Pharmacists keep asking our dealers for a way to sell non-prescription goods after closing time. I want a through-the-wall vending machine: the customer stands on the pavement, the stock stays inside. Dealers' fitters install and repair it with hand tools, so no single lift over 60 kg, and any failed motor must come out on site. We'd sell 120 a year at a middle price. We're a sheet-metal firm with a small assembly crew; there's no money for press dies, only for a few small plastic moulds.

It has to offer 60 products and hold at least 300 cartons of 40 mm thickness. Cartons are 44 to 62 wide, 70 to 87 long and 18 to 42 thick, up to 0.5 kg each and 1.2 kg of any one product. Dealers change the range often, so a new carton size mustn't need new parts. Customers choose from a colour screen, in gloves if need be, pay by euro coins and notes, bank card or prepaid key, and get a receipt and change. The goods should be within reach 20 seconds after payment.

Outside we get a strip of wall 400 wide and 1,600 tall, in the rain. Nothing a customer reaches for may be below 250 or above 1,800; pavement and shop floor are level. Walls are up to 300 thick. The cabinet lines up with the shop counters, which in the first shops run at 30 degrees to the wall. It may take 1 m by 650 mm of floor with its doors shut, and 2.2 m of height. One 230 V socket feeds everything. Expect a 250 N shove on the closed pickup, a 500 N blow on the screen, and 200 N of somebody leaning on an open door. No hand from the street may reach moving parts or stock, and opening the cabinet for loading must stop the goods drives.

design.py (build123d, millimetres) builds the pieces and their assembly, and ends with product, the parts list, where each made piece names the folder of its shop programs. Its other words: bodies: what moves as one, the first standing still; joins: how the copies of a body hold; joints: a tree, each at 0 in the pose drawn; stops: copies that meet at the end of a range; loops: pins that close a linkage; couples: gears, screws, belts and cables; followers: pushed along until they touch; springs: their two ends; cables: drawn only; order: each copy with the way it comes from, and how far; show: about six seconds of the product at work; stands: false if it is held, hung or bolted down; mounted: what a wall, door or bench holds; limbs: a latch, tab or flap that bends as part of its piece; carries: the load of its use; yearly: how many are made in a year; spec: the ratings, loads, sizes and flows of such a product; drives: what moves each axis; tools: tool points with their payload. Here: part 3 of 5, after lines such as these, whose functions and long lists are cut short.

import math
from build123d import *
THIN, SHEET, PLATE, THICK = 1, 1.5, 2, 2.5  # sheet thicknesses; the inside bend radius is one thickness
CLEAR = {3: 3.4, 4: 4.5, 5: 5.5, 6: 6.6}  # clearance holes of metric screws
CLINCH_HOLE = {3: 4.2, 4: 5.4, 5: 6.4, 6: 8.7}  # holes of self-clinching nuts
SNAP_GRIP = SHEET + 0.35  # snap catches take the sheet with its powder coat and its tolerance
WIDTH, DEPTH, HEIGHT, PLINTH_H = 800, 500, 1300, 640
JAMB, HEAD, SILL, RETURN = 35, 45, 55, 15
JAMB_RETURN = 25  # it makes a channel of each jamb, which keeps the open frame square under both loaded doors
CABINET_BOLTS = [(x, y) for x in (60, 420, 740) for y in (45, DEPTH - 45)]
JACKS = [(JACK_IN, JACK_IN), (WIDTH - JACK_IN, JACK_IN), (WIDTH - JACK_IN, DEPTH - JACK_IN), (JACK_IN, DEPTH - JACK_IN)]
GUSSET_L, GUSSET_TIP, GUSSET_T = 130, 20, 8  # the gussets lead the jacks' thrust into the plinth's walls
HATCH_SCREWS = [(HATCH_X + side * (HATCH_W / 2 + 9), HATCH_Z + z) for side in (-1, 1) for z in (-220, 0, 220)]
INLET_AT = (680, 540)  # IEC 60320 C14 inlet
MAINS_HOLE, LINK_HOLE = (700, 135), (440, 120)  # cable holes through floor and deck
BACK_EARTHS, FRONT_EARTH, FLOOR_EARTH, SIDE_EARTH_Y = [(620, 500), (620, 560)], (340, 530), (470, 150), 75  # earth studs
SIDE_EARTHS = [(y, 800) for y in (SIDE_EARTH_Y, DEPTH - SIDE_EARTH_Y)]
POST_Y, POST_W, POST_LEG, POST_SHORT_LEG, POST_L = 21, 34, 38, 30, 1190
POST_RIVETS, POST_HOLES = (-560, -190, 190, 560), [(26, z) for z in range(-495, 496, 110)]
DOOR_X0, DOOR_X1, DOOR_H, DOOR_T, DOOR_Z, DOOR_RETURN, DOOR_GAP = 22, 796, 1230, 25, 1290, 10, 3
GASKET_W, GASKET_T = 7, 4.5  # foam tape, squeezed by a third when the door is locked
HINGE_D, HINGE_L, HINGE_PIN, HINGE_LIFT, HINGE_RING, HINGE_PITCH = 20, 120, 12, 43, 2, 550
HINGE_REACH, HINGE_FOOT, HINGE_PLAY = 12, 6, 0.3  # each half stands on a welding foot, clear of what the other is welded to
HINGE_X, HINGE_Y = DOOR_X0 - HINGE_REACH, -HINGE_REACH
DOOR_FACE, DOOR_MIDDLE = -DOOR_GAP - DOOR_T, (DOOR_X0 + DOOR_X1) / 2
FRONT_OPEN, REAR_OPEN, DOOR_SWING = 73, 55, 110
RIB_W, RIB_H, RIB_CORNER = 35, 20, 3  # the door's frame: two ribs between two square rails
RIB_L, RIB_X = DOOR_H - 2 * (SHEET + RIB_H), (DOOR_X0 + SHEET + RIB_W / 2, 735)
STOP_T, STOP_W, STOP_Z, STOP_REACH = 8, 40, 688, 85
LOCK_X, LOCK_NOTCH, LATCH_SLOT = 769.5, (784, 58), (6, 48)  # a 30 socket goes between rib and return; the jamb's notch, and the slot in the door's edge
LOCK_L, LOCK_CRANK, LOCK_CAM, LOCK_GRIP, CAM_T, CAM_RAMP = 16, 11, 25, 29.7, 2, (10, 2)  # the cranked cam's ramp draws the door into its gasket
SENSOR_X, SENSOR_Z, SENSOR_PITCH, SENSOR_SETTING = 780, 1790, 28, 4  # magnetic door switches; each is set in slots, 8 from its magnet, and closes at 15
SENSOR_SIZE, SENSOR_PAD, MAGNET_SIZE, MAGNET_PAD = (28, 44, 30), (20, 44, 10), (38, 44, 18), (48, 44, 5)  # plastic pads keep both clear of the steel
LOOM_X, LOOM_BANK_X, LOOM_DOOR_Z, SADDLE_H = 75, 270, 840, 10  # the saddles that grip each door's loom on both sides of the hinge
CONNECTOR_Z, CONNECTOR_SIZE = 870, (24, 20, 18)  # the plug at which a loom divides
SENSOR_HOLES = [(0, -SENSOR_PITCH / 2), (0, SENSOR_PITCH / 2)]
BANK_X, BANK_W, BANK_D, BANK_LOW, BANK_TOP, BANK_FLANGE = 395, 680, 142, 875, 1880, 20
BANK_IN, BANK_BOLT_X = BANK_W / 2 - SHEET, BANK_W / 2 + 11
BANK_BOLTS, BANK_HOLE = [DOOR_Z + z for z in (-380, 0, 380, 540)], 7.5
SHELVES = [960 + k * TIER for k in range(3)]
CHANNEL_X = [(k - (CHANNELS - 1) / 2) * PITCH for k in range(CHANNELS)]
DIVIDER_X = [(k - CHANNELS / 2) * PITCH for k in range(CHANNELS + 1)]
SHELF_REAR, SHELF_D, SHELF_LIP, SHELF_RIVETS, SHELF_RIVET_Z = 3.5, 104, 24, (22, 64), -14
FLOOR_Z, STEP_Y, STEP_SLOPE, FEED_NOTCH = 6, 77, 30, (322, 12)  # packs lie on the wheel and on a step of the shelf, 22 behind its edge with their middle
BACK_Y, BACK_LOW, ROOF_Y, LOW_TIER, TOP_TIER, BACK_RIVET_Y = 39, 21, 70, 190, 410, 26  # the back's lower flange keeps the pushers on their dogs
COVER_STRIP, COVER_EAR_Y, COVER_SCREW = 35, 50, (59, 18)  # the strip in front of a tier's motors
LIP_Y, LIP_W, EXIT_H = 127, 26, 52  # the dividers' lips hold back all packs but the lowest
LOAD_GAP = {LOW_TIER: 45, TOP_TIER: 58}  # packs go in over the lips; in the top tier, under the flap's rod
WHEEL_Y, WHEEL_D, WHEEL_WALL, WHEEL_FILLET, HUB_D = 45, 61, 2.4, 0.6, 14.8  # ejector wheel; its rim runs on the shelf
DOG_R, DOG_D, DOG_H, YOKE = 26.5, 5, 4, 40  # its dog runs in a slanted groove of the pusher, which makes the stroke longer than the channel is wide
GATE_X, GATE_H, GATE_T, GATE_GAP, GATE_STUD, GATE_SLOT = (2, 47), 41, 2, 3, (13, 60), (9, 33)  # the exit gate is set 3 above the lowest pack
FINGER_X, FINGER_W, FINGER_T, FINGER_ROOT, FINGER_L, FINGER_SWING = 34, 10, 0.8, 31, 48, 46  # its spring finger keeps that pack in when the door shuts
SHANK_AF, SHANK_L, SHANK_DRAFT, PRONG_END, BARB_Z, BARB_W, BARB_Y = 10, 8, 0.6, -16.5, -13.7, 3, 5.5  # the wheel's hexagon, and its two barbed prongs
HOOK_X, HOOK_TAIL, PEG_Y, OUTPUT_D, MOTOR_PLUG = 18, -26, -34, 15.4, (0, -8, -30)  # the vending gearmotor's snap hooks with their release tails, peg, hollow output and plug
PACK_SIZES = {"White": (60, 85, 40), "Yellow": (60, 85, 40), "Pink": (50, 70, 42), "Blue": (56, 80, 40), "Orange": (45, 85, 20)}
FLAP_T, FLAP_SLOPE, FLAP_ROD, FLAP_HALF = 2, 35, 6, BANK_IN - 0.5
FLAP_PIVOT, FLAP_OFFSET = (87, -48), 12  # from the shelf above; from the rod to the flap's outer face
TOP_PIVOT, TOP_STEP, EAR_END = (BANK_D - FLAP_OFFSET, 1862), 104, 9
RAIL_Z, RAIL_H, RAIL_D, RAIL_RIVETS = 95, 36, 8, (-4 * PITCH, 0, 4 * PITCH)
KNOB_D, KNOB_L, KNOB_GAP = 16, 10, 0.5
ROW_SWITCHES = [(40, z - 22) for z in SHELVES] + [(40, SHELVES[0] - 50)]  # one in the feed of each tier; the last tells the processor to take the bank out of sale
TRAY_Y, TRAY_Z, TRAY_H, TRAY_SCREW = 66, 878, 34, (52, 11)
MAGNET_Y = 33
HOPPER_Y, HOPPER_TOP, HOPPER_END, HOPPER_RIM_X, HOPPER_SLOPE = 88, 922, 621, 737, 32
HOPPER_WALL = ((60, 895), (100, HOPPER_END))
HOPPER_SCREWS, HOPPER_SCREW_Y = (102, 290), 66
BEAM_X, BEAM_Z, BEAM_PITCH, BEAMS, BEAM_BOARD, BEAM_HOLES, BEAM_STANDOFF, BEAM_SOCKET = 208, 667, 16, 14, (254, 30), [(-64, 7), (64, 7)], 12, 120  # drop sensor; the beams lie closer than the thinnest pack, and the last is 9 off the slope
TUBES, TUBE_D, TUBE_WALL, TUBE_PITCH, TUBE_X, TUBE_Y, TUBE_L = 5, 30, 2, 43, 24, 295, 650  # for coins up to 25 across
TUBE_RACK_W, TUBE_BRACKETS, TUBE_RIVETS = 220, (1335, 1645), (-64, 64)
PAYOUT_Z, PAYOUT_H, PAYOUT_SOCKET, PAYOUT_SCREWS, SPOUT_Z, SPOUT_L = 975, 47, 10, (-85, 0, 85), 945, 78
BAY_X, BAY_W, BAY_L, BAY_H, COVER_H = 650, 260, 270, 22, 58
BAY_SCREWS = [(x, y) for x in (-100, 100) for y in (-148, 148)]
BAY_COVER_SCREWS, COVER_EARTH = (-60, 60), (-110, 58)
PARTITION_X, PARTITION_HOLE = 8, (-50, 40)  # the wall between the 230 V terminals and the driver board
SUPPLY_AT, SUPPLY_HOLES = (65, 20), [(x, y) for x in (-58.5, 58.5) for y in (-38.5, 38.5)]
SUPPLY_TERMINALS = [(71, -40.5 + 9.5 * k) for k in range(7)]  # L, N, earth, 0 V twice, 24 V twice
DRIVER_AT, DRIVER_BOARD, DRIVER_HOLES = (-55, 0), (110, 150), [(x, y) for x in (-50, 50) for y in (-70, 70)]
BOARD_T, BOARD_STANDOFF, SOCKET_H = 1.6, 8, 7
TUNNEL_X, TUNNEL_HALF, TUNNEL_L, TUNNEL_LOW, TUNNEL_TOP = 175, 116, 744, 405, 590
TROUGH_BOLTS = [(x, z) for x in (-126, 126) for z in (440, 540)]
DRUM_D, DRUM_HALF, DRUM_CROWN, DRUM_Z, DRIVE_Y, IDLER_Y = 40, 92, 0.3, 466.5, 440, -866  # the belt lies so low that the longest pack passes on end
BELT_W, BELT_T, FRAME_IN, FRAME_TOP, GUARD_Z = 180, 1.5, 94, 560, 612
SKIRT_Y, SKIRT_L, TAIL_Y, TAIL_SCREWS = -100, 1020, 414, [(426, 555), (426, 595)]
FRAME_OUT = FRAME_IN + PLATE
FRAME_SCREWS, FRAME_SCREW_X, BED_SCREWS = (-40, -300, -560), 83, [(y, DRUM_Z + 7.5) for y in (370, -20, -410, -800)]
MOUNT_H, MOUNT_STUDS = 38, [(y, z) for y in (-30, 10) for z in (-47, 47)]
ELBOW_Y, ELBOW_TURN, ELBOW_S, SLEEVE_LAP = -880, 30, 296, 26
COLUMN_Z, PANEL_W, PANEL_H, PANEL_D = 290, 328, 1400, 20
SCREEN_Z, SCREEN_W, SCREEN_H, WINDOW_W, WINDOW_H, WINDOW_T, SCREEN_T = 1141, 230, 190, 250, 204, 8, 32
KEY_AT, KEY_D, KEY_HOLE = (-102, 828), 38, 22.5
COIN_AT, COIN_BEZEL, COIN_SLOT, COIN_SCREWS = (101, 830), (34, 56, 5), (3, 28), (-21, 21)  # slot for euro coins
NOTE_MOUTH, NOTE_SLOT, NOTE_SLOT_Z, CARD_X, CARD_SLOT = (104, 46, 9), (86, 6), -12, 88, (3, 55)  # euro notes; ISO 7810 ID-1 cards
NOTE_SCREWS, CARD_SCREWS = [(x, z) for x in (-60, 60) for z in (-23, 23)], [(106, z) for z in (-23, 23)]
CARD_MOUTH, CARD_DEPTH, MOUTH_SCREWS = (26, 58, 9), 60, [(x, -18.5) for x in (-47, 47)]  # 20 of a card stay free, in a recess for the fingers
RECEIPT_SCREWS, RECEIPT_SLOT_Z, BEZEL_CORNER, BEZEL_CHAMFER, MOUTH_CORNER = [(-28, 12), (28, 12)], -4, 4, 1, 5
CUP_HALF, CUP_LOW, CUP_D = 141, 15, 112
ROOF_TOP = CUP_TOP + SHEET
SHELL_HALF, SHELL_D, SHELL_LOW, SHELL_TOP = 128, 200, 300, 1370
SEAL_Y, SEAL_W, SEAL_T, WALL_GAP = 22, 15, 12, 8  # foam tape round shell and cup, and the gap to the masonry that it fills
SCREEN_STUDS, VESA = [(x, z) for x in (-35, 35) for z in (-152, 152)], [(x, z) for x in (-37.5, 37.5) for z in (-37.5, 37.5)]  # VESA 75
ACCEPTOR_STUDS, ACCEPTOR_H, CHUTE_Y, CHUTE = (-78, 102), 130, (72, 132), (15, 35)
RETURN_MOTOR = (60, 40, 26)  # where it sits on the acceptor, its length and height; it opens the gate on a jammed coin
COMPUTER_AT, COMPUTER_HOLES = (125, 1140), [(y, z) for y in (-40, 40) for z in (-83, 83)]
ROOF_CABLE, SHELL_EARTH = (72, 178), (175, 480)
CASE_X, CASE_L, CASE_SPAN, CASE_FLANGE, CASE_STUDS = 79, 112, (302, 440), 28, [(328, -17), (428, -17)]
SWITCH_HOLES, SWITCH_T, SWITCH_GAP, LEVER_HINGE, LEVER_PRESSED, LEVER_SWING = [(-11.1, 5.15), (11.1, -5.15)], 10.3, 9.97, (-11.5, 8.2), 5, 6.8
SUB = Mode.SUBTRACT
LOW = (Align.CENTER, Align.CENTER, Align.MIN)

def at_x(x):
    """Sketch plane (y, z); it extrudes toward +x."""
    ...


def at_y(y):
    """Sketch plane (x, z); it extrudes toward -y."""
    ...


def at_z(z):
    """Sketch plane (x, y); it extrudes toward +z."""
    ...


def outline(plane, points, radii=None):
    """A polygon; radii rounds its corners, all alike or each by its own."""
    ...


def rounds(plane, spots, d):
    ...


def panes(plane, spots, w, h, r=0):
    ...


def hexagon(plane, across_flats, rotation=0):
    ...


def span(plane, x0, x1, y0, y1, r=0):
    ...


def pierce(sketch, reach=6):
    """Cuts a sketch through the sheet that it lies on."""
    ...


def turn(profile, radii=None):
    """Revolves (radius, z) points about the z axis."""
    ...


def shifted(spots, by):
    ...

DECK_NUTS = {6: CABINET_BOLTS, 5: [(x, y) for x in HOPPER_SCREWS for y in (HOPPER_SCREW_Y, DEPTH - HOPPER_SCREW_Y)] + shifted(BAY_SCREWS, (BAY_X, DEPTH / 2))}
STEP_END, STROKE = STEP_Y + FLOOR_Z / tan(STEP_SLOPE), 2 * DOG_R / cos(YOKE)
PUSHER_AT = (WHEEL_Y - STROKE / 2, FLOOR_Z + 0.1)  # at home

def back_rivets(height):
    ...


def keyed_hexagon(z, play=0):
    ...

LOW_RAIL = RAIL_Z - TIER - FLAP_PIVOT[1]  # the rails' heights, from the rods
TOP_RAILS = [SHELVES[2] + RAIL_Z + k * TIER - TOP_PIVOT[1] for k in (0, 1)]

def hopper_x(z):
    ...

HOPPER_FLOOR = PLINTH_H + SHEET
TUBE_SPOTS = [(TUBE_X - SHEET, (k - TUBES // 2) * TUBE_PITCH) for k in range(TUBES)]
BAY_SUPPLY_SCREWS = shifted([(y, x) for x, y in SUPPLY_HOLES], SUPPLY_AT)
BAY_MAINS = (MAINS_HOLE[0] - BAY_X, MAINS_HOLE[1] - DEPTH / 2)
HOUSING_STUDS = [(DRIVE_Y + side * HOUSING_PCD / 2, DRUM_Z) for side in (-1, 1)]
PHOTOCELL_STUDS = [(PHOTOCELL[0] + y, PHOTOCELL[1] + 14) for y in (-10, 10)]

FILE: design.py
def make_wall_seal():
    low, step, top = CUP_LOW, ROOF_TOP, SHELL_TOP + SHEET

    def round_column(off):
        side = [(CUP_HALF + off, low - off), (CUP_HALF + off, step + off), (SHELL_HALF + off, step + off), (SHELL_HALF + off, top + off)]
        return side + [(-x, z) for x, z in side[::-1]]

    with BuildPart() as seal:
        extrude(outline(at_y(SEAL_Y), round_column(SEAL_T), [SEAL_T, SEAL_T - 1, 0, SEAL_T, SEAL_T, 0, SEAL_T - 1, SEAL_T]), -SEAL_W)
        extrude(outline(at_y(SEAL_Y), round_column(0)), -SEAL_W, mode=SUB)
    return seal.part


def make_loom_connector():
    w, h, t = CONNECTOR_SIZE
    with BuildPart() as connector:
        extrude(panes(at_z(0), [(0, 0)], w + 6, h, 2), 2)
        extrude(panes(at_z(0), [(0, 0)], w, h, 1), t)
    return connector.part


def make_stud(d, length):
    with BuildPart() as stud:
        turn([(0, 0), (d / 2, 0), (d / 2, length - 0.12 * d), (0.39 * d, length), (0, length)])
    return stud.part


def make_weld_stud(d, length, flange):
    """ISO 13918 PT; an earthing stud has a wider flange, which seats the lug."""
    with BuildPart() as stud:
        add(make_stud(d, length))
        Cylinder(flange / 2, 1, align=LOW)
    return stud.part


def make_gasket(length):
    with BuildPart() as strip:
        extrude(panes(at_z(0), [(0, 0)], length, GASKET_W), GASKET_T)
    return strip.part


def make_earth_tag():
    with BuildPart() as tag:
        extrude(span(at_z(0), -4.5, 16, -4.5, 4.5, 4), 0.8)
        extrude(rounds(at_x(8), [(0, 2.6)], 5), 9)  # crimp barrel
        pierce(rounds(at_z(0), [(0, 0)], 4.3))
    return tag.part


def make_clinch_nut(d):
    shank, (r, height) = CLINCH_HOLE[d] / 2, {3: (3.15, 1.5), 4: (3.95, 2), 5: (4.35, 2), 6: (5.5, 4)}[d]
    with BuildPart() as nut:
        turn([(d / 2, -0.9), (shank, -0.9), (shank, 0), (r, 0), (r, height), (d / 2, height)])
    return nut.part


def make_rivet(grip):
    """A 4 mm dome-head blind rivet, as set."""
    with BuildPart() as rivet:
        turn([(0, -grip - 4.5), (2.1, -grip - 4.5), (2.9, -grip - 1.2), (2, -grip), (2, 0), (4.2, 0), (4.2, 0.6), (1.2, 1.7), (1.2, 0.5), (0, 0.5)])
    return rivet.part


def make_grommet():
    with BuildPart() as grommet:
        turn([(7.5, -3.5), (10, -3.5), (11.5, -2.5), (11.5, -SHEET), (10, -SHEET), (10, 0), (12.5, 0), (12.5, 2), (7.5, 2)])
    return grommet.part


def make_cable_saddle():
    with BuildPart() as saddle:
        extrude(panes(at_z(0), [(0, 0)], 20, 10, 2), 2)
        extrude(span(at_y(5), -5.5, 5.5, 1, SADDLE_H + 5.5, 2), 10)
        pierce(rounds(at_y(0), [(0, SADDLE_H)], 7.2))
    return saddle.part


def make_buffer():
    with BuildPart() as buffer:
        turn([(0, -3), (4.2, -3), (5, 0), (0, 0)])
    return buffer.part


def make_flanged_bush():
    with BuildPart() as bush:
        turn([(3.03, -3), (4, -3), (4, 0), (6, 0), (6, 1), (3.03, 1)])
    return bush.part


def hinge_barrel(side):
    """Its welding foot points to +x."""
    with BuildPart() as half:
        extrude(rounds(at_z(side * HINGE_RING / 2), [(0, 0)], HINGE_D), side * (HINGE_L - HINGE_RING) / 2)
        fillet(half.edges().filter_by(GeomType.CIRCLE).sort_by(lambda edge: side * edge.center().Z)[-1], 7)
        extrude(span(at_z(side * HINGE_RING / 2), 0, HINGE_REACH, -HINGE_FOOT / 2, HINGE_FOOT / 2), side * (HINGE_L / 2 - 9))
    return half.part


def make_hinge_pin():
    """The lower half, with its pin and thrust ring."""
    with BuildPart() as half:
        add(hinge_barrel(-1))
        turn([(0, -HINGE_RING / 2), (9.5, -HINGE_RING / 2), (9.5, HINGE_RING / 2), (HINGE_PIN / 2, HINGE_RING / 2), (HINGE_PIN / 2, HINGE_LIFT - 2), (HINGE_PIN / 2 - 2, HINGE_LIFT), (0, HINGE_LIFT)])
    return half.part


def make_hinge_socket():
    with BuildPart() as half:
        add(hinge_barrel(1))
        Cylinder((HINGE_PIN + HINGE_PLAY) / 2, HINGE_LIFT + 1, align=LOW, mode=SUB)
    return half.part


def make_lock_barrel():
    with BuildPart() as barrel:
        extrude(rounds(at_z(0), [(0, 0)], 19), 0.2 - LOCK_L)
        extrude(panes(at_z(0), [(0, 0)], 20, 16), -LOCK_L, mode=Mode.INTERSECT)
        turn([(0, 0), (11.5, 0), (11.5, 1.5), (10.5, 2.5), (0, 2.5)])
        Hole(6.55)
    return barrel.part


def make_lock_plug():
    with BuildPart() as plug:
        extrude(rounds(at_z(2.5), [(0, 0)], 13), -2.5 - LOCK_L)
        extrude(panes(at_z(2.5), [(0, 0)], 2.3, 7.8), -16, mode=SUB)  # keyway
    return plug.part

def make_lock_cam():
    """A hub, a crank, and a tongue along +x whose leading edge is a ramp."""
    (run_out, rise), crank, grip = CAM_RAMP, LOCK_CRANK - CAM_T, -LOCK_GRIP
    tongue = [(-6, grip), (1, grip), (1 + run_out, grip - rise)]
    with BuildPart() as cam:
        extrude(outline(at_x(crank), tongue + [(y, z - CAM_T) for y, z in tongue[::-1]]), LOCK_CAM - crank)
        extrude(span(at_z(0), 0, LOCK_CAM, -6, 1 + run_out, 5), 2 * grip, mode=Mode.INTERSECT)
        extrude(outline(at_z(-LOCK_L), [(-7, -6), (LOCK_CRANK, -6), (LOCK_CRANK, 6), (-7, 6)], [4, 0, 0, 4]), -CAM_T)
        extrude(span(at_z(-LOCK_L), crank, LOCK_CRANK, -6, 6), LOCK_L + grip - CAM_T)
        extrude(hexagon(at_z(-LOCK_L - CAM_T), 8), -3.5)  # its screw
    return cam.part


def make_switch_block(w, d, h, hole, holes):
    """The door switch, or its magnet: a block with two holes along z."""
    with BuildPart() as block:
        extrude(panes(at_z(0), [(0, 0)], w, d, 3), h)
        extrude(rounds(at_z(0), holes, hole), h, mode=SUB)
    return block.part


def make_rocker_switch():
    with BuildPart() as switch:
        extrude(panes(at_z(0), [(0, 0)], 21, 15, 1), 2)
        extrude(panes(at_z(0), [(0, 0)], 19, 12.7), -11)
        extrude(outline(at_y(5), [(-8.3, 2), (8.3, 2), (8.3, 5), (-8.3, 3)]), 10)
        extrude(panes(at_z(-11), [(-3.5, 0), (3.5, 0)], 0.8, 4.8), -6)
        for side in (-1, 1):  # snap wedges
            extrude(outline(at_y(2.5), [(side * 9.4, -SNAP_GRIP), (side * 10.2, -SNAP_GRIP), (side * 9.4, -8)]), 5)
    return switch.part


def make_mains_inlet():
    with BuildPart() as inlet:
        extrude(panes(at_z(0), [(0, 0)], 31, 51.5, 2), 3)
        extrude(panes(at_z(0), [(0, 0)], 27.1, 47.1, 2.3), -24)
        extrude(outline(at_z(3), [(-12.3, -21.8), (12.3, -21.8), (12.3, -10.2), (7.3, -5.2), (-7.3, -5.2), (-12.3, -10.2)]), -16.5, mode=SUB)
        extrude(panes(at_z(-13.5), [(-7, -15.5), (7, -15.5), (0, -11.5)], 2, 4), 15)  # pins
        extrude(panes(at_z(-24), [(-7, -15.5), (7, -15.5), (0, -11.5), (-4, 14), (4, 14)], 0.8, 4.8), -8)  # tabs
        extrude(panes(at_z(3), [(0, 0.3)], 23, 7), 1)  # fuse drawer
        extrude(outline(at_y(20), [(-8.8, 3), (8.8, 3), (8.8, 6.5), (-8.8, 4)]), 12)  # rocker
        for side in (-1, 1):  # snaps
            extrude(outline(at_y(4), [(side * 13.25, -SNAP_GRIP), (side * 14.4, -SNAP_GRIP), (side * 13.25, -SHEET - 7)]), 8)
    return inlet.part


def make_power_supply():
    with BuildPart() as supply:
        extrude(span(at_z(0), -79.5, 62.5, -48.5, 48.5), 30)
        extrude(span(at_z(0), 62.5, 79.5, -48.5, 48.5), 1.5)
        extrude(span(at_z(0), 62.5, 77.5, -46, 22), 17)  # terminal block
        extrude(rounds(at_z(17), SUPPLY_TERMINALS, 6.5), 2.5)
        extrude(panes(at_z(30), [(x, 0) for x in range(-66, 56, 10)], 4, 76), -1, mode=SUB)  # vents
        extrude(rounds(at_z(0), SUPPLY_HOLES, 3), 4, mode=SUB)
    return supply.part


def make_vend_motor():
    """Flat gear case, motor can, home-switch board with its plug, two snap hooks and a peg; it hangs under z = 0.
    Each hook rocks on a web: squeezing the two tails below the case lets go."""
    with BuildPart() as motor:
        extrude(span(at_z(0), -27, 27, -54, 22, 6), -16)
        extrude(rounds(at_z(-16), [(0, -38)], 27.5), -30)
        extrude(span(at_z(-16), -12, 12, -20, 2), -8)
        extrude(panes(at_z(-24), [MOTOR_PLUG[:2]], 12, 6), MOTOR_PLUG[2] + 24)
        extrude(rounds(at_z(0), [(0, 0)], OUTPUT_D + 0.4), -16, mode=SUB)
        extrude(rounds(at_z(0), [(0, PEG_Y)], 5), 3)
        extrude(panes(at_z(0), [(side * (HOOK_X + 0.7), 0) for side in (-1, 1)], 5, 10), -16, mode=SUB)
        extrude(panes(at_z(-9), [(side * (HOOK_X + 0.7), 0) for side in (-1, 1)], 1.4, 10), -2)
        for side in (-1, 1):
            hook = [(1.4, HOOK_TAIL), (0, HOOK_TAIL), (0, SNAP_GRIP), (-0.8, SNAP_GRIP), (0.5, 4), (1.4, 4)]
            extrude(outline(at_y(3), [(side * (HOOK_X + x), z) for x, z in hook]), 6)
    return motor.part


def make_vend_output():
    """The hollow output: a hexagon, and below it the ledge that the wheel's barbs catch."""
    with BuildPart() as output:
        extrude(rounds(at_z(1), [(0, 0)], OUTPUT_D), -16.5)
        extrude(keyed_hexagon(1, 0.2), 16.5, dir=(0, 0, -1), taper=SHANK_DRAFT, mode=SUB)
        extrude(rounds(at_z(SHEET + BARB_Z + 0.3), [(0, 0)], 13), -5, mode=SUB)
    return output.part


def make_worm_motor(length, width, height, end, can, can_length, shaft, boss, holes, thread, deep):
    """The gearbox's face is z = 0 and its motor lies toward -x."""
    back = end - length - can_length
    with BuildPart() as motor:
        extrude(span(at_z(0), end - length, end, -width / 2, width / 2, 3), -height)
        extrude(rounds(at_z(0), [(0, 0)], boss), 0.8)
        extrude(rounds(at_x(back), [(0, -height / 2)], can), can_length)
        extrude(panes(at_x(back), [(side * can / 3, -height / 2) for side in (-1, 1)], 0.5, 2.8), -8)  # tags
        pierce(rounds(at_z(0), [(0, 0)], shaft + 0.1), height)
        extrude(rounds(at_z(0), holes, thread), -deep, mode=SUB)
    return motor.part


def make_worm_shaft(d, height, out, flat, flat_length):
    with BuildPart() as shaft:
        extrude(rounds(at_z(-height), [(0, 0)], d), height + out)
        chamfer(shaft.edges().filter_by(GeomType.CIRCLE), 0.4)
        extrude(span(at_z(out), flat - d / 2, d, -d, d), -flat_length, mode=SUB)
    return shaft.part


def make_belt():
    with BuildPart() as belt:
        with BuildSketch(at_x(-BELT_W / 2)):
            SlotCenterToCenter(DRIVE_Y - IDLER_Y, DRUM_D + 2 * BELT_T)
            SlotCenterToCenter(DRIVE_Y - IDLER_Y, DRUM_D, mode=SUB)
        extrude(amount=BELT_W)
    return belt.part


def make_photocell():
    with BuildPart() as cell:
        extrude(span(at_z(0), -15, 15, -9, 20, 2), 10)
        extrude(rounds(at_z(0), [(0, 0)], 8), -1)
        extrude(rounds(at_z(0), [(-10, 14), (10, 14)], CLEAR[3]), 10, mode=SUB)
    return cell.part


def make_microswitch():
    with BuildPart() as body:
        extrude(panes(at_z(0), [(0, 0)], 27.8, 15.9, 1), SWITCH_T)
        for z in (0, SWITCH_T - 2.4):
            extrude(panes(at_z(z), [LEVER_HINGE], 3, 2), 2.4)  # ears for the lever's pin
        extrude(rounds(at_z(1), [LEVER_HINGE], 1.6), SWITCH_T - 2, mode=SUB)
        extrude(rounds(at_z(0), SWITCH_HOLES, 3.1), SWITCH_T, mode=SUB)
        extrude(panes(at_z(2.75), [(17.4, 4.5), (17.4, -1.5)], 9, 0.5), 4.8)  # terminals
        extrude(panes(at_z(2.75), [(-9, -11.45)], 0.5, 9), 4.8)
    return body.part


def make_microswitch_lever():
    """About its own pin, and level, as when it is pressed right in."""
    with BuildPart() as lever:
        extrude(rounds(at_z(1.1), [(0, 0)], 1.4), SWITCH_T - 2.2)
        extrude(span(at_z(2.95), 0, 26, 0.4, 0.9), 4.4)
    return lever.part


def make_push_button():
    with BuildPart() as button:
        turn([(0, -30), (8.5, -30), (8.5, -16), (9.5, -16), (9.5, 0), (11, 0), (11, 1.2), (10.2, 2), (7.6, 2), (7.6, 1), (7.25, 1), (7.25, 2.3), (0, 2.3)])
        extrude(panes(at_z(-30), [(-4.75, 0), (4.75, 0)], 0.5, 2.8), -7)
    return button.part


def make_key_reader():
    with BuildPart() as reader:
        turn([(0, -45), (10, -45), (10, -18), (11, -18), (11, 0), (KEY_D / 2, 0), (KEY_D / 2, 3), (KEY_D / 2 - 4, 7), (0, 7)])
        extrude(panes(at_z(7), [(0, 0)], 6, 17, 1), -30, mode=SUB)
    return reader.part


def make_screen():
    """The units behind the panel lie on z = 0 and reach to -z."""
    with BuildPart() as screen:
        extrude(panes(at_z(0), [(0, 0)], WINDOW_W, WINDOW_H, 3), -12)
        extrude(panes(at_z(-12), [(0, 0)], WINDOW_W - 30, WINDOW_H - 30, 3), 12 - SCREEN_T)
        extrude(rounds(at_z(-SCREEN_T), VESA, 4), 8, mode=SUB)
    return screen.part


def make_coin_acceptor():
    low = -ACCEPTOR_H / 2
    with BuildPart() as acceptor:
        extrude(span(at_z(0), -17, 17, low, -low, 2), -158)
        extrude(span(at_z(0), -12, 12, ACCEPTOR_STUDS[0] - 8, ACCEPTOR_STUDS[1] + 8, 3), -2)
        pierce(rounds(at_z(0), [(0, y) for y in ACCEPTOR_STUDS], CLEAR[4]), 2)
        extrude(panes(at_z(0), [(0, 0)], *COIN_SLOT), -30, mode=SUB)
        extrude(rounds(at_z(0), [(0, y) for y in COIN_SCREWS], 7), -2.5, mode=SUB)  # room for the bezel's screws
        extrude(panes(at_y(low), [(0, THICK - s) for s in CHUTE_Y], 6, 30), -15, mode=SUB)  # exits
        extrude(panes(at_y(-low), [(0, THICK - RETURN_MOTOR[0])], 28, RETURN_MOTOR[1], 3), -RETURN_MOTOR[2])
    return acceptor.part


def make_note_validator():
    with BuildPart() as validator:
        extrude(panes(at_z(0), [(0, 0)], 134, 60, 3), -2)
        extrude(panes(at_z(0), [(0, 0)], 102, 60, 3), -120)
        extrude(span(at_z(-20), -48, 48, -130, -30, 3), -130)  # stacker
        pierce(rounds(at_z(0), NOTE_SCREWS, CLEAR[4]), 2)
        extrude(panes(at_z(0), [(0, NOTE_SLOT_Z)], NOTE_SLOT[0], 3), -25, mode=SUB)
    return validator.part


def make_card_reader():
    with BuildPart() as reader:
        extrude(span(at_z(0), -12, 25, -33, 33, 2), -2)
        extrude(span(at_z(0), -12, 11, -33, 33, 2), -95)
        pierce(rounds(at_z(0), shifted(CARD_SCREWS, (-CARD_X, 0)), CLEAR[4]), 2)
        extrude(panes(at_z(0), [(0, 0)], 1.5, CARD_SLOT[1]), -CARD_DEPTH, mode=SUB)
    return reader.part


def make_printer():
    with BuildPart() as printer:
        extrude(span(at_z(0), -38, 38, -45, 17, 2), -2)
        extrude(span(at_z(0), -38, 38, -45, 5, 2), -60)
        extrude(rounds(at_x(-30), [(-42, -95)], 80), 60)  # paper roll
        extrude(panes(at_x(-34), [(-42, -75)], 16, 56), 68)  # roll holder
        pierce(rounds(at_z(0), RECEIPT_SCREWS, CLEAR[3]), 2)
        extrude(panes(at_z(0), [(0, RECEIPT_SLOT_Z)], 60, 2), -15, mode=SUB)
    return printer.part


def make_computer():
    with BuildPart() as computer:
        extrude(panes(at_z(0), [(0, 0)], 115, 150, 4), 30)
        extrude(panes(at_z(30), [(x, 0) for x in range(-48, 49, 12)], 3, 140), 8)  # fins
        extrude(panes(at_z(0), [(0, 0)], 100, 180, 4), 2)  # flanges
        pierce(rounds(at_z(0), COMPUTER_HOLES, CLEAR[4]), 2)
    return computer.part


def make_change_payout():
    with BuildPart() as payout:
        extrude(span(at_z(0), 0, 48, -TUBE_RACK_W / 2, TUBE_RACK_W / 2, 3), PAYOUT_H)
        extrude(rounds(at_z(PAYOUT_H), TUBE_SPOTS, TUBE_D + 0.3), -PAYOUT_SOCKET, mode=SUB)
        extrude(panes(at_z(0), [(28, 0)], 28, TUBE_RACK_W - 30, 3), 12, mode=SUB)  # the coins fall out here
        extrude(rounds(at_x(0), [(y, PAYOUT_H / 2) for y in PAYOUT_SCREWS], 4), 8, mode=SUB)
    return payout.part


def make_pack(colour):
    with BuildPart() as pack:
        Box(*PACK_SIZES[colour], align=LOW)
    return pack.part


# ---------------------------------------------------------------- places, joints and order of assembly

PLACES, BODIES, JOINS, JOINTS, STOPS, DRIVES, LOOPS, FOLLOWERS, LIMBS, CABLES = {}, {"frame": []}, [], [], [], [], [], [], [], []
X, Y, Z = Vector(1, 0, 0), Vector(0, 1, 0), Vector(0, 0, 1)
WORLD = Location()
TUNNEL = Pos(TUNNEL_X, 0, 0)
ELBOW = Pos(TUNNEL_X, ELBOW_Y, 0)
COLUMN = ELBOW * Rot(0, 0, ELBOW_TURN) * Pos(0, -ELBOW_S, COLUMN_Z)
LOCK = COLUMN * Location(at_x(CASE_X))
BAY = Pos(BAY_X, DEPTH / 2, HOPPER_FLOOR)


def spot(frame, *point):
    return [round(v, 3) for v in (frame * Pos(*point)).position]


def way(frame, vector):
    return [round(v, 5) for v in (frame * Pos(vector)).position - frame.position]


def facing(point, toward, across=None):
    return Location(Plane(origin=point, z_dir=toward, x_dir=across))


def place(piece, frame, places=(WORLD,), body="frame"):
    """Sets copies of a piece and gives their names."""
    known = PLACES.setdefault(piece, [])
    names = [f"{piece}-{len(known) + k + 1}" for k in range(len(places))]
    known += [frame * at for at in places]
    BODIES.setdefault(body, []).extend(names)
    return names


def join(kind, these, those):
    """Joins copies pair by pair, or all of these to one."""
    JOINS.extend([a, b, kind] for a, b in zip(these, those * len(these) if len(those) == 1 else those))


def put(names, frame=WORLD, side=None, travel=30):
    return {"put": names, **({"from": way(frame, side), "travel": travel} if side else {})}


def put_along(names, frame, *moves):
    return {"put": names, "path": [way(frame, move) for move in moves]}


def group(name, *steps):
    return {"group": name, "steps": list(steps)}


def fasten(piece, frame, points, side, body="frame", travel=25):
    """Sets fasteners with their heads toward one side, and gives the step that puts them in."""
    return put(place(piece, frame, [facing(point, side) for point in points], body), frame, side, travel)


def press_in(piece, frame, points, toward, side, host, body="frame"):
    """Sets self-clinching studs, standoffs or nuts, pressed into a sheet from one side."""
    names = place(piece, frame, [facing(point, toward) for point in points], body)
    join("press", names, host)
    return put(names, frame, side, 25 if piece.startswith("Stud") else 15)


def clinch(size, frame, points, side, host, body="frame"):
    """Clinch nuts, which give a sheet its thread; they stand on one side of it."""
    return press_in(f"Clinch nut M{size}", frame, points, side, side, host, body)


def earth_lug(frame, body="frame"):
    """A ring lug under a serrated nut, on bare metal; the lug points along +x."""
    return [put(place("Earth tag", frame, body=body), frame, Z, 15), fasten("Flange nut M4", frame, [(0, 0, 0.8)], Z, body, 15)]


def earth_point(frame, host):
    return [press_in("Earth stud", frame, [(0, 0, -SHEET)], Z, -Z, host), *earth_lug(frame)]


def hinge(name, on, frame, point, axis, **words):
    JOINTS.append({"name": name, "type": "hinge", "on": on, "moves": name, "at": spot(frame, *point), "axis": way(frame, axis), **words})


def stops(joint, *ends):
    STOPS.extend({"joint": joint, "at": at, "between": [a, b]} for at, a, b in ends)


def pivot_rod(piece, frame, across, point, body):
    """A rod through two walls, with a knob screwed on each end."""
    y, z = point
    bar = place(piece, frame, [facing((0, y, z), X)], body)
    knobs = [place("Rod knob", frame, [facing((side * (across / 2 + KNOB_GAP), y, z), X * side)], body) for side in (1, -1)]
    return [put(bar, frame, X, across + 30), put(knobs[0], frame, X, 15), put(knobs[1], frame, -X, 15)]


def on_standoffs(piece, frame, holes, length, host):
    """A board on pressed standoffs; the frame lies on the sheet's far face, and +z points to the board."""
    posts = press_in(f"Standoff M3x{length}", frame, [(x, y, 0) for x, y in holes], Z, -Z, host)
    return [posts, put(place(piece, frame, [Pos(0, 0, length)]), frame, Z, 20), fasten("Screw M3x6", frame, [(x, y, length + BOARD_T) for x, y in holes], Z)]


INLET = facing((INLET_AT[0], DEPTH, INLET_AT[1]), Y, -X)
EARTH = {
    **{name: facing((x, DEPTH - SHEET, z), -Y, X) for name, (x, z) in zip(("inlet", "cabinet feed"), BACK_EARTHS)},
    **{name: facing((SHEET, *at), X, -Z) for name, at in zip(("front door", "rear door"), SIDE_EARTHS)},
    "column feed": facing((FRONT_EARTH[0], SHEET, FRONT_EARTH[1]), Y, Z), "cabinet": facing((*FLOOR_EARTH, HOPPER_FLOOR), Z, X),
    "cover": BAY * facing((-BAY_W / 2 - SHEET, *COVER_EARTH), -X, -Z), "column": COLUMN * facing((SHELL_HALF - SHEET, *SHELL_EARTH), -X, -Z)}


def plinth():
    foot, front, back = (place(piece, WORLD) for piece in ("Plinth foot", "Plinth front", "Plinth back"))
    deck = place("Plinth deck", Pos(0, 0, PLINTH_H))
    join("weld", front + back, foot)  # spot welds
    join("weld", front + back, deck)
    inlet = place("Mains inlet", INLET)
    join("snap", inlet, back)
    nuts = [clinch(size, WORLD, [(x, y, PLINTH_H - THICK) for x, y in spots], -Z, deck) for size, spots in DECK_NUTS.items()]
    gussets = place("Jack gusset", WORLD, [Pos(x, y, THICK) * Rot(0, 0, 90 * k) for k, (x, y) in enumerate(JACKS)])
    join("weld", gussets, foot)  # fillet welds
    jacks = [put(gussets, WORLD, Z), put(place("Jack screw", WORLD, [Pos(x, y, 0) for x, y in JACKS]), WORLD, -Z, 45),
             fasten("Jack nut", WORLD, [(x, y, THICK + GUSSET_T) for x, y in JACKS], Z, travel=35)]
    return [put(foot), *jacks, put(front, WORLD, -Y, 140), clinch(5, TUNNEL, [(x, SHEET, z) for x, z in TROUGH_BOLTS], Y, front),
            put(back, WORLD, Y, 390), clinch(4, WORLD, [(x, DEPTH - SHEET, z) for x, z in HATCH_SCREWS], -Y, back),
            *earth_point(EARTH["inlet"], back), *earth_point(EARTH["cabinet feed"], back), *earth_point(EARTH["column feed"], front),
            group("plinth deck", put(deck), *nuts), put(["@plinth deck"], WORLD, Z, 40), put(inlet, WORLD, Y, 45)]


def grommets(frame, points, host):
    names = place("Grommet", frame, [Pos(*point) for point in points])
    join("snap", names, host)
    return put(names, frame, Z, 12)


def cabinet():
    base = Pos(0, 0, PLINTH_H)
    floor, left, right = place("Cabinet floor", base), place("Left side", base), place("Right side", base * Pos(WIDTH, 0, 0))
    roof = place("Cabinet roof", base * Pos(0, 0, HEIGHT))
    stop = place("Door stop", Pos(0, 0, STOP_Z))
    pins = [place("Hinge pin", WORLD, [Pos(HINGE_X, y, DOOR_Z + k * HINGE_PITCH) * Rot(0, 0, foot) for k in (-1, 0, 1)]) for y, foot in ((HINGE_Y, 90), (DEPTH - HINGE_Y, -90))]
    join("weld", left + right, floor)  # stitch welds
    join("weld", left + right, roof)
    join("weld", stop + pins[0] + pins[1], left)
    join("weld", pins[0][:1] + pins[1][:1], stop)
    steps = [put(floor), put(left, WORLD, -X, 50), put(right, WORLD, X, 50), put(roof, WORLD, Z, 60), put(pins[0], WORLD, -Y), put(pins[1], WORLD, Y), put(stop, WORLD, -X),
             *earth_point(EARTH["cabinet"], floor), *earth_point(EARTH["front door"], left), *earth_point(EARTH["rear door"], left)]
    for y, out in ((0, -Y), (DEPTH, Y)):
        middle = y - out.Y * POST_Y
        gaskets = place("End gasket", WORLD, [facing((DOOR_MIDDLE, y, DOOR_Z + side * (DOOR_H - SHEET) / 2), out, X) for side in (-1, 1)])  # the edges of the door's end flanges press into them
        join("glue", gaskets, floor + roof)
        steps += [put(gaskets, WORLD, out), put_along(place("Hinge post", Pos(SHEET, middle, DOOR_Z) * Rot(180 * bool(y), 0, 0)), WORLD, out * -JAMB_RETURN, X * 45, out * 110),
                  fasten("Rivet grip 3.5", WORLD, [(0, middle, DOOR_Z + z) for z in POST_RIVETS], -X),
                  put_along(place("Switch pad", facing((SENSOR_X, y - out.Y * SHEET, SENSOR_Z), -out, X)), WORLD, out * -JAMB_RETURN, X * -50, out * 90),
                  put_along(place("Door switch", facing((SENSOR_X, y - out.Y * (SHEET + SENSOR_PAD[2]), SENSOR_Z), -out, X)), WORLD, X * -50, out * 90),
                  fasten("Screw M3x16", WORLD, [(SENSOR_X, y, SENSOR_Z + k * SENSOR_PITCH / 2) for k in (-1, 1)], out)]
    saddles = place("Cable saddle", WORLD, [Pos(LOOM_X, y, PLINTH_H + SILL) for y in (RETURN - 6, DEPTH - RETURN + 6)])
    join("glue", saddles, floor)
    steps += [grommets(WORLD, [(*hole, HOPPER_FLOOR) for hole in (MAINS_HOLE, LINK_HOLE)], floor), put(saddles, WORLD, Z)]
    return [group("cabinet", *steps), put(["@cabinet"], WORLD, Z), fasten("Screw M6x10", WORLD, [(x, y, HOPPER_FLOOR) for x, y in CABINET_BOLTS], Z)]


SUPPLY, DRIVER_FRAME = BAY * Pos(*SUPPLY_AT, BAY_H) * Rot(0, 0, -90), BAY * Pos(*DRIVER_AT, BAY_H - SHEET)


def power_bay():
    tray, cover, screw_z = place("Power tray", BAY), place("Power cover", BAY), BAY_H / 2 + 1
    wall = BAY * Pos(PARTITION_X, 0, BAY_H)
    partition = place("Power partition", wall)
    join("weld", partition, tray)  # spot welds
    steps = [put(tray), put(partition, BAY, Z), grommets(wall * facing((0, *PARTITION_HOLE), -X), [(0, 0, 0)], partition),
             *[clinch(3, BAY, [(x, side * (BAY_L / 2 - SHEET), screw_z) for x in BAY_COVER_SCREWS], Y * -side, tray) for side in (-1, 1)],
             *on_standoffs("Driver board", DRIVER_FRAME, DRIVER_HOLES, BOARD_STANDOFF, tray), grommets(BAY, [(*BAY_MAINS, BAY_H)], tray), put(place("Power supply", SUPPLY), BAY, Z),
             fasten("Washer M3", BAY, [(x, y, BAY_H - SHEET) for x, y in BAY_SUPPLY_SCREWS], -Z),  # the supply allows a screw 2 deep
             fasten("Screw M3x4", BAY, [(x, y, BAY_H - SHEET - 0.5) for x, y in BAY_SUPPLY_SCREWS], -Z),
             group("power cover", put(cover), *earth_point(EARTH["cover"], cover)), put(["@power cover"], BAY, Z, 90)]
    steps += [fasten("Screw M3x6", BAY, [(x, side * (BAY_L / 2 + SHEET), screw_z) for x in BAY_COVER_SCREWS], Y * side) for side in (-1, 1)]
    return [group("power bay", *steps), put_along(["@power bay"], WORLD, Z * 60, X * -30, Y * -450), fasten("Screw M5x8", BAY, [(x, y, SHEET) for x, y in BAY_SCREWS], Z)]


BEAM_FRAMES = [facing((BEAM_X, HOPPER_Y, BEAM_Z), -Y, X), facing((BEAM_X, DEPTH - HOPPER_Y, BEAM_Z), Y, -X)]


def hopper():
    cheeks = [place("Front cheek", Pos(0, HOPPER_Y, 0)), place("Rear cheek", Pos(0, DEPTH - HOPPER_Y, 0))]
    slope = place("Hopper slope", Pos(hopper_x(HOPPER_END), DEPTH / 2, HOPPER_END) * Rot(0, -HOPPER_SLOPE, 0))
    (x0, z0), (x1, z1) = HOPPER_WALL
    wall = place("Hopper wall", facing((x0, DEPTH / 2, z0), (z0 - z1, 0, x1 - x0), (x1 - x0, 0, z1 - z0)))
    steps = [put(cheeks[0]), put(slope + wall, WORLD, Y), put(cheeks[1], WORLD, Y)]
    for cheek, frame, piece in zip(cheeks, BEAM_FRAMES, ("Emitter board", "Receiver board")):
        join("weld", slope + wall, cheek)  # stitch welds, on the outside
        steps += [press_in(f"Standoff M3x{BEAM_STANDOFF}", frame, [(x, y, 0) for x, y in BEAM_HOLES], Z, -Z, cheek),
                  put(place(piece, frame, [Pos(0, 0, BEAM_STANDOFF + BOARD_T) * Rot(0, 180, 0)]), frame, Z, 25),
                  fasten("Screw M3x6", frame, [(x, y, BEAM_STANDOFF + BOARD_T) for x, y in BEAM_HOLES], Z)]
    feet = [(x, y, HOPPER_FLOOR + SHEET) for x in HOPPER_SCREWS for y in (HOPPER_SCREW_Y, DEPTH - HOPPER_SCREW_Y)]
    return [group("hopper", *steps), put_along(["@hopper"], WORLD, Z * 85, Y * -480), fasten("Screw M5x8", WORLD, feet, Z)]


def change_tubes():
    rack = Pos(SHEET, TUBE_Y, 0)
    payout = place("Change payout", rack * Pos(0, 0, PAYOUT_Z))
    tubes = place("Change tube", rack, [Pos(x, y, PAYOUT_Z + PAYOUT_H - PAYOUT_SOCKET) for x, y in TUBE_SPOTS])
    join("rests", tubes, payout)  # they stand in its sockets, and the brackets keep them upright
    brackets = [place(piece, rack * Pos(0, 0, z)) for piece, z in zip(("Tube bracket", "Filling bracket"), TUBE_BRACKETS)]
    rivets = [(0, TUBE_Y + y, z) for y in TUBE_RIVETS for z in (TUBE_BRACKETS[0] + 18, TUBE_BRACKETS[1] + 18, SPOUT_Z + 16)]
    return [put_along(place("Change spout", rack * Pos(0, 0, SPOUT_Z)), WORLD, Z * 40, X * 60, Y * -450),
            group("change tubes", put(payout), put(tubes, WORLD, Z), put(brackets[0], WORLD, Z, 350), put(brackets[1], WORLD, Z, 40)),
            put_along(["@change tubes"], WORLD, X * 60, Y * -450), fasten("Rivet grip 3", WORLD, rivets, -X),
            fasten("Screw M4x8", WORLD, [(0, TUBE_Y + y, PAYOUT_Z + PAYOUT_H / 2) for y in PAYOUT_SCREWS], -X)]


LIP_CORNER = (FLOOR_Z - SHELF_LIP - FLAP_PIVOT[1], SHELF_D - FLAP_PIVOT[0])  # a low flap opens as far as this edge of the shelf above
LOW_FLAP_OPEN = round(FLAP_SLOPE + math.degrees(math.atan2(*LIP_CORNER) - math.asin(FLAP_OFFSET / math.hypot(*LIP_CORNER))), 1)
RAIL_CORNER = (TOP_RAILS[1] + RAIL_H / 2, FLAP_OFFSET + RAIL_D)  # the top flap swings past upright, and stays open with this edge on the bank's sides
TOP_FLAP_OPEN = round(math.degrees(math.atan2(*RAIL_CORNER[::-1]) + math.acos((BANK_TOP - TOP_PIVOT[1]) / math.hypot(*RAIL_CORNER))), 1)
ROW_LETTERS = {"front door": "ABC", "rear door": "DEF"}
STOCK = {  # the packs in each channel of a row: a colour's initial and their number
    "A": "W1 O1 W1 W1 B1 W2 W1 W2 W1 W1", "B": "W1 W2 W1 Y1 W1 W2 W1 W1 W2 B2", "C": "W2 W1 W2 W1 W2 W1 W2 Y6 W1 P1",
    "D": "W1 W1 W2 W1 W1 W1 W2 W1 W1 W2", "E": "W1 W1 W1 W1 W1 W1 W1 O1 W1 W1", "F": "W1 W1 W1 W1 W1 W1 W1 W1 B1 W1"}
PACKS, SOLD = {colour[0]: colour for colour in PACK_SIZES}, "A2"


def ejector(channel, at, door):
    """A gearmotor, its wheel, and the pusher that one turn moves out and back."""
    name, slide, home = f"ejector {channel}", f"pusher {channel}", at * Pos(0, WHEEL_Y, 0) * Rot(0, 0, -YOKE)
    motor, output = place("Vend motor", at * Pos(0, WHEEL_Y, -SHEET), body=door), place("Vend output", home * Pos(0, 0, -SHEET), body=name)
    wheel, pusher = place("Ejector wheel", home, body=name), place("Pusher", at * Pos(0, *PUSHER_AT), body=slide)
    hinge(name, door, home, (0, 0, 0), Z)
    JOINTS.append({"name": slide, "type": "slide", "on": door, "moves": slide, "at": spot(at, 0, *PUSHER_AT), "axis": way(at, Y), "range": [0, round(STROKE, 2)], "lifts_off": True})
    LOOPS.append({"between": [slide, name], "type": "slot", "at": spot(home, 0, -DOG_R, FLOOR_Z + DOG_H / 2), "axis": way(at, Z), "along": way(home, X)})
    DRIVES.append({"joint": name, "by": motor + output, "rated": 1.2, "peak": 3, "speed": 144})
    return motor, output, wheel, pusher


def tier(bank, door, level):
    """A shelf with its ten ejectors, its dividers with their gates, and its back; gives the steps and the shelf."""
    row, height, frame = ROW_LETTERS[door][level], "Top" if level == len(SHELVES) - 1 else "Low", bank * Pos(0, 0, SHELVES[level])
    shelf = place("Shelf", frame, body=door)
    motors, outputs, wheels, pushers = (sum(kind, []) for kind in zip(*[ejector(f"{row}{k + 1}", frame * Pos(x, 0, 0), door) for k, x in enumerate(CHANNEL_X)]))
    join("snap", motors, shelf)
    join("snap", wheels, outputs)
    dividers = place(f"{height} divider", frame, [Pos(x, 0, 0) for x in DIVIDER_X[:-1]], door)
    last = place(f"{height} end divider", frame * Pos(DIVIDER_X[-1], 0, 0), body=door)
    back = place(f"{height} back", frame, body=door)
    edges = [FLOOR_Z + PACK_SIZES[PACKS[stack[0]]][2] + GATE_GAP for stack in STOCK[row].split()]
    settings = [Pos(x, LIP_Y + THIN, z) for x, z in zip(DIVIDER_X, edges)]
    gates = place("Exit gate", frame, settings, door)
    if row == SOLD[0]:
        k, half = int(SOLD[1:]) - 1, FINGER_W / 2 + 0.5
        LIMBS.append({"name": "exit finger", "of": gates[k], "box": [[FINGER_X - half, -1, FINGER_ROOT - FINGER_L - 1], [FINGER_X + half, GATE_T + 1, FINGER_ROOT]],
                      "at": spot(frame * settings[k], FINGER_X, FINGER_T / 2, FINGER_ROOT), "axis": way(frame, X), "range": [0, FINGER_SWING]})
    studs = [(x + GATE_STUD[0], GATE_STUD[1]) for x in DIVIDER_X[:-1]]
    steps = group(f"tier {row}", put(shelf), put(motors + outputs, bank, -Z, 40), put(wheels, bank, Z), put(pushers, bank, Z), put(dividers + last, bank, Z),
                  press_in("Stud M3x8", frame, [(x, LIP_Y, z) for x, z in studs], Y, -Y, dividers, door), put(gates, bank, Y, 15),
                  fasten("Thumb nut M3", frame, [(x, LIP_Y + THIN + GATE_T, z) for x, z in studs], Y, door, 15), put_along(back, bank, Z * 6, Y * -80))
    return [steps, put_along([f"@tier {row}"], bank, Z * 30, Y * 180)], shelf


def motor_cover(bank, door, level):
    frame, name = bank * Pos(0, 0, SHELVES[level] + LOW_TIER), f"motor cover {ROW_LETTERS[door][level]}"
    cover = place("Motor cover", frame, body=door)
    nuts = [clinch(4, frame, [(side * (BANK_IN - THIN), *COVER_SCREW)], X * -side, cover, door) for side in (-1, 1)]
    return [group(name, put(cover), *nuts), put([f"@{name}"], bank, Y, 110), *[fasten("Screw M4x6", frame, [(side * BANK_W / 2, *COVER_SCREW)], X * side, door) for side in (-1, 1)]]


def harness_tray(bank, door):
    frame, name = bank * Pos(0, 0, TRAY_Z), f"{door} harness tray"
    tray = place("Harness tray", frame, body=door)
    nuts = [clinch(4, frame, [(side * (BANK_IN - SHEET), *TRAY_SCREW)], X * -side, tray, door) for side in (-1, 1)]
    return [group(name, put(tray), *nuts), put([f"@{name}"], bank, Y, 110), *[fasten("Screw M4x6", frame, [(side * BANK_W / 2, *TRAY_SCREW)], X * side, door) for side in (-1, 1)]]


def lies_loose(name, door, bank, axis, travel, **words):
    JOINTS.append({"name": name, "type": "slide", "on": door, "moves": name, "at": spot(bank, 0, WHEEL_Y, SHELVES[0]), "axis": way(bank, axis), "range": [0, travel], "loose": True, **words})

def stock(bank, door, level):
    """The packs of one row go in over the lips, layer by layer. The lowest one is pushed out; the one above drops into its place."""
    row, steps, below = ROW_LETTERS[door][level], [], {}
    stacks, height = list(zip(CHANNEL_X, STOCK[row].split())), TOP_TIER if level == len(SHELVES) - 1 else LOW_TIER
    for layer in range(max(int(stack[1:]) for _, stack in stacks)):
        packs = []
        for k, (x, stack) in enumerate(stacks):
            if layer < int(stack[1:]):
                _, length, thickness = PACK_SIZES[PACKS[stack[0]]]
                z = FLOOR_Z + layer * thickness
                packs += place(f"{PACKS[stack[0]]} pack", bank * Pos(x, BACK_Y + 0.5 + length / 2, SHELVES[level] + z), body="sold pack" if f"{row}{k + 1}" == SOLD else f"{door} packs")
                join("rests", packs[-1:], below.get(x, []))
                below[x] = packs[-1:]
        steps.append(put_along(packs, bank, Z * (height - LOAD_GAP[height] + 1 - z), Y * 120))
    return steps


def guide_flap(bank, door, level, side, shelf_above):
    name, top = f"guide flap {ROW_LETTERS[door][level]}", level == len(SHELVES) - 1
    pivot = TOP_PIVOT if top else (FLAP_PIVOT[0], SHELVES[level + 1] + FLAP_PIVOT[1])
    heights, swing = (TOP_RAILS, TOP_FLAP_OPEN) if top else ([LOW_RAIL], LOW_FLAP_OPEN)
    flap = place("Top flap" if top else "Low flap", bank * Pos(0, *pivot), body=name)
    rails = place("Flap rail", bank, [Pos(0, BANK_D, pivot[1] + z) for z in heights], name)
    rivets = fasten("Rivet grip 3.5", bank, [(x, BANK_D - FLAP_T, pivot[1] + z) for x in RAIL_RIVETS for z in heights], -Y, name)  # set against the rail, not the plastic
    hinge(name, door, bank, (0, *pivot), X, range=[0, swing], holds_by="hand", after={door: DOOR_SWING - DOORS[door][0]})
    stops(name, (0, rails[0], side[0]), (swing, rails[-1], side[0]) if top else (swing, flap[0], shelf_above[0]))
    return [group(name, put(flap), put(rails, bank, Y), rivets), put([f"@{name}"], bank, Y, 90), *pivot_rod("Flap rod", bank, BANK_W, pivot, door)]


def channel_bank(bank, door, free_side):
    plain, switched = place("Plain side", bank * Pos(-BANK_W / 2, 0, 0), body=door), place("Switch side", bank * Pos(BANK_W / 2, 0, 0), body=door)
    nuts = clinch(3, bank, [(free_side * BANK_IN, MAGNET_Y, SENSOR_Z + z) for _, z in SENSOR_HOLES], X * -free_side, switched if free_side > 0 else plain, door)
    steps, shelves = [put(plain), *[nuts] * (free_side < 0)], []
    for level in range(len(SHELVES)):
        more, shelf = tier(bank, door, level)
        steps += more
        shelves.append(shelf)
    steps += [group(f"{door} switch side", put(switched), *[nuts] * (free_side > 0)), put([f"@{door} switch side"], bank, X)]
    thick = [(y, z + SHELF_RIVET_Z) for z in SHELVES for y in SHELF_RIVETS]
    thin = [(BACK_RIVET_Y, z + up) for z, height in zip(SHELVES, (LOW_TIER, LOW_TIER, TOP_TIER)) for up in back_rivets(height)]
    for side in (-1, 1):
        steps += [fasten(piece, bank, [(side * BANK_W / 2, y, z) for y, z in points], X * side, door) for piece, points in (("Rivet grip 3", thick), ("Rivet grip 2.5", thin))]
    switches = place("Rocker switch", bank, [facing((BANK_W / 2, y, z), X, Z) for y, z in ROW_SWITCHES], door)
    join("snap", switches, switched)
    magnet = bank * facing((free_side * BANK_W / 2, MAGNET_Y, SENSOR_Z), X * free_side, Y)
    steps += [put(switches, bank, X), put(place("Magnet pad", magnet, body=door), magnet, Z), put(place("Door magnet", magnet * Pos(0, 0, MAGNET_PAD[2]), body=door), magnet, Z),
              fasten("Screw M3x30", magnet, [(x, y, MAGNET_PAD[2] + MAGNET_SIZE[2]) for x, y in SENSOR_HOLES], Z, door, 40),
              *motor_cover(bank, door, 0), *motor_cover(bank, door, 1), *harness_tray(bank, door)]
    for level, shelf_above in enumerate(shelves[1:] + [None]):
        steps += stock(bank, door, level) + guide_flap(bank, door, level, plain, shelf_above)
    lies_loose(f"{door} packs", door, bank, Z, 80)
    if SOLD[0] in ROW_LETTERS[door]:
        lies_loose("sold pack", door, bank, Y, LIP_Y + FINGER_L - BACK_Y, after={"exit finger": FINGER_SWING})
    free, hinged = (place("Flange nut M5", bank, [facing((side * BANK_BOLT_X, SHEET, z), Y) for z in BANK_BOLTS], door) for side in (free_side, -free_side))
    return [group(f"{door} bank", *steps), put_along([f"@{door} bank"], bank, Y * 30, X * (125 * free_side), Z * 1200),
            put_along(free, bank, Y * 25, X * (100 * free_side)), put_along(hinged, bank, Y * 25, Z * 1100)]


def swung(y, angle):
    return Pos(HINGE_X, y, 0) * Rot(0, 0, angle) * Pos(-HINGE_X, -y, 0)


FRONT, REAR, BANK_Y = swung(HINGE_Y, -FRONT_OPEN), swung(DEPTH - HINGE_Y, REAR_OPEN), DOOR_FACE + SHEET + RIB_H
DOORS = {  # how far it stands open, its hinge's y and sense, its leaf, its bank
    "front door": (FRONT_OPEN, HINGE_Y, -1, FRONT * Pos(0, 0, DOOR_Z), FRONT * Pos(BANK_X, BANK_Y, 0)),
    "rear door": (REAR_OPEN, DEPTH - HINGE_Y, 1, REAR * Pos(0, DEPTH, DOOR_Z) * Rot(180, 0, 0), REAR * Pos(BANK_X, DEPTH - BANK_Y, 0) * Rot(0, 0, 180))}


def door_earth(door):
    sense, bank = DOORS[door][2], DOORS[door][4]
    return bank * facing((sense * BANK_BOLT_X, 1, LOOM_DOOR_Z), Y, -Z)


def door_connector(door):
    sense, bank = DOORS[door][2], DOORS[door][4]
    return bank * facing((sense * LOOM_BANK_X, -RIB_H, CONNECTOR_Z), Y, -X)


def cam_lock(door, frame):
    """A door's lock, drawn unlocked; the frame lies on the door's face, and +x points to the jamb."""
    name = f"{door} lock"
    barrel, nut = place("Lock barrel", frame, body=door), place("Lock nut", frame * Pos(0, 0, -SHEET - 3) * Rot(0, 0, 30), body=door)
    plug, cam = (place(piece, frame * Rot(0, 0, -90), body=name) for piece in ("Lock plug", "Lock cam"))
    hinge(name, door, frame, (0, 0, 0), Z, range=[0, 90], holds_by=plug + barrel)
    return [put(barrel + plug, frame, Z, 40), put(nut, frame, -Z, 40), put(cam, frame, -Z)]


def loading_door(door):
    opened, y, sense, leaf, bank = DOORS[door]
    skin, inside = place("Door skin", leaf, body=door), DOOR_FACE + SHEET
    rails = place("Door rail", leaf, [Pos(DOOR_MIDDLE, inside, side * (RIB_L + RIB_H) / 2) * Rot(0, 90, 0) for side in (-1, 1)], door)
    ribs = place("Door rib", leaf, [Pos(x, inside, 0) for x in RIB_X], door)
    sockets = place("Hinge socket", swung(y, sense * opened), [Pos(HINGE_X, y, DOOR_Z + k * HINGE_PITCH) for k in (-1, 0, 1)], door)
    studs = [place("Bank stud", bank, [facing((side * BANK_BOLT_X, 0, z), Y) for z in BANK_BOLTS], door) for side in (sense, -sense)]
    studs[0] += place("Door earth stud", door_earth(door) * Pos(0, 0, -1), body=door)
    join("weld", rails + ribs + sockets, skin)  # stitch welds
    for rib, its_studs in zip(ribs, studs):
        join("weld", rails + its_studs, [rib])
    inset = DOOR_RETURN - GASKET_W / 2
    gaskets = place("Side gasket", leaf, [facing((x, -DOOR_GAP, 0), Y, Z) for x in (DOOR_X0 + inset, DOOR_X1 - inset)], door)
    saddle = place("Cable saddle", bank * facing((sense * LOOM_BANK_X, -RIB_H, LOOM_DOOR_Z), Y, X), body=door)
    connector = place("Loom connector", door_connector(door), body=door)
    join("glue", gaskets + saddle + connector, skin)
    hinge(door, "frame", WORLD, (HINGE_X, y, DOOR_Z), Z * sense, range=[-opened, DOOR_SWING - opened], lifts_off=True)
    stops(door, (DOOR_SWING - opened, skin[0], "Door stop-1"))
    steps = [put(skin), put(rails, leaf, Y), put_along(ribs, leaf, X * 12, Y * 40), put(sockets, leaf, -X), put(studs[0] + studs[1], leaf, Y), *earth_lug(door_earth(door), door),
             put(gaskets + saddle + connector, leaf, Y), *cam_lock(door, leaf * facing((LOCK_X, DOOR_FACE, 0), -Y, X))]
    return [group(door, *steps), put([f"@{door}"], WORLD, Z, HINGE_LIFT + 10), *channel_bank(bank, door, -sense)]


def bearing(at, inner_body, outer_body):
    return place("Bearing inner ring", at, body=inner_body), place("Bearing outer ring", at, body=outer_body)


BELT_MOTOR = TUNNEL * facing((FRAME_OUT + MOUNT_H, DRIVE_Y, DRUM_Z), -X, Y)


def frame_plate(side):
    """A side of the conveyor with its skirt, its clinch nuts and its studs."""
    plate, skirt = place("Motor side" if side > 0 else "Sensor side", TUNNEL), place("Belt skirt", TUNNEL * Pos(0, SKIRT_Y, 0) * Rot(0, 0, 90 - 90 * side))
    join("weld", skirt, plate)  # spot welds
    studs = {"Stud M4x20": HOUSING_STUDS} | ({"Stud M4x12": shifted(MOUNT_STUDS, (DRIVE_Y, DRUM_Z))} if side > 0 else {"Stud M3x16": PHOTOCELL_STUDS})
    return group(f"frame plate {side}", put(plate), clinch(5, TUNNEL, [(side * FRAME_SCREW_X, y, TUNNEL_LOW + SHEET + PLATE) for y in FRAME_SCREWS], Z, plate),
                 *[press_in(piece, TUNNEL, [(side * FRAME_IN, y, z) for y, z in spots], X * side, X * -side, plate) for piece, spots in studs.items()], put(skirt, WORLD, X * -side))


def cross_member(piece, screws):
    """The slider bed or the tail guard, with the clinch nuts in both its flanges."""
    sheet = place(piece, TUNNEL)
    return group(piece.lower(), put(sheet), *[clinch(4, TUNNEL, [(side * (FRAME_IN - SHEET), y, z) for y, z in screws], X * -side, sheet) for side in (-1, 1)])
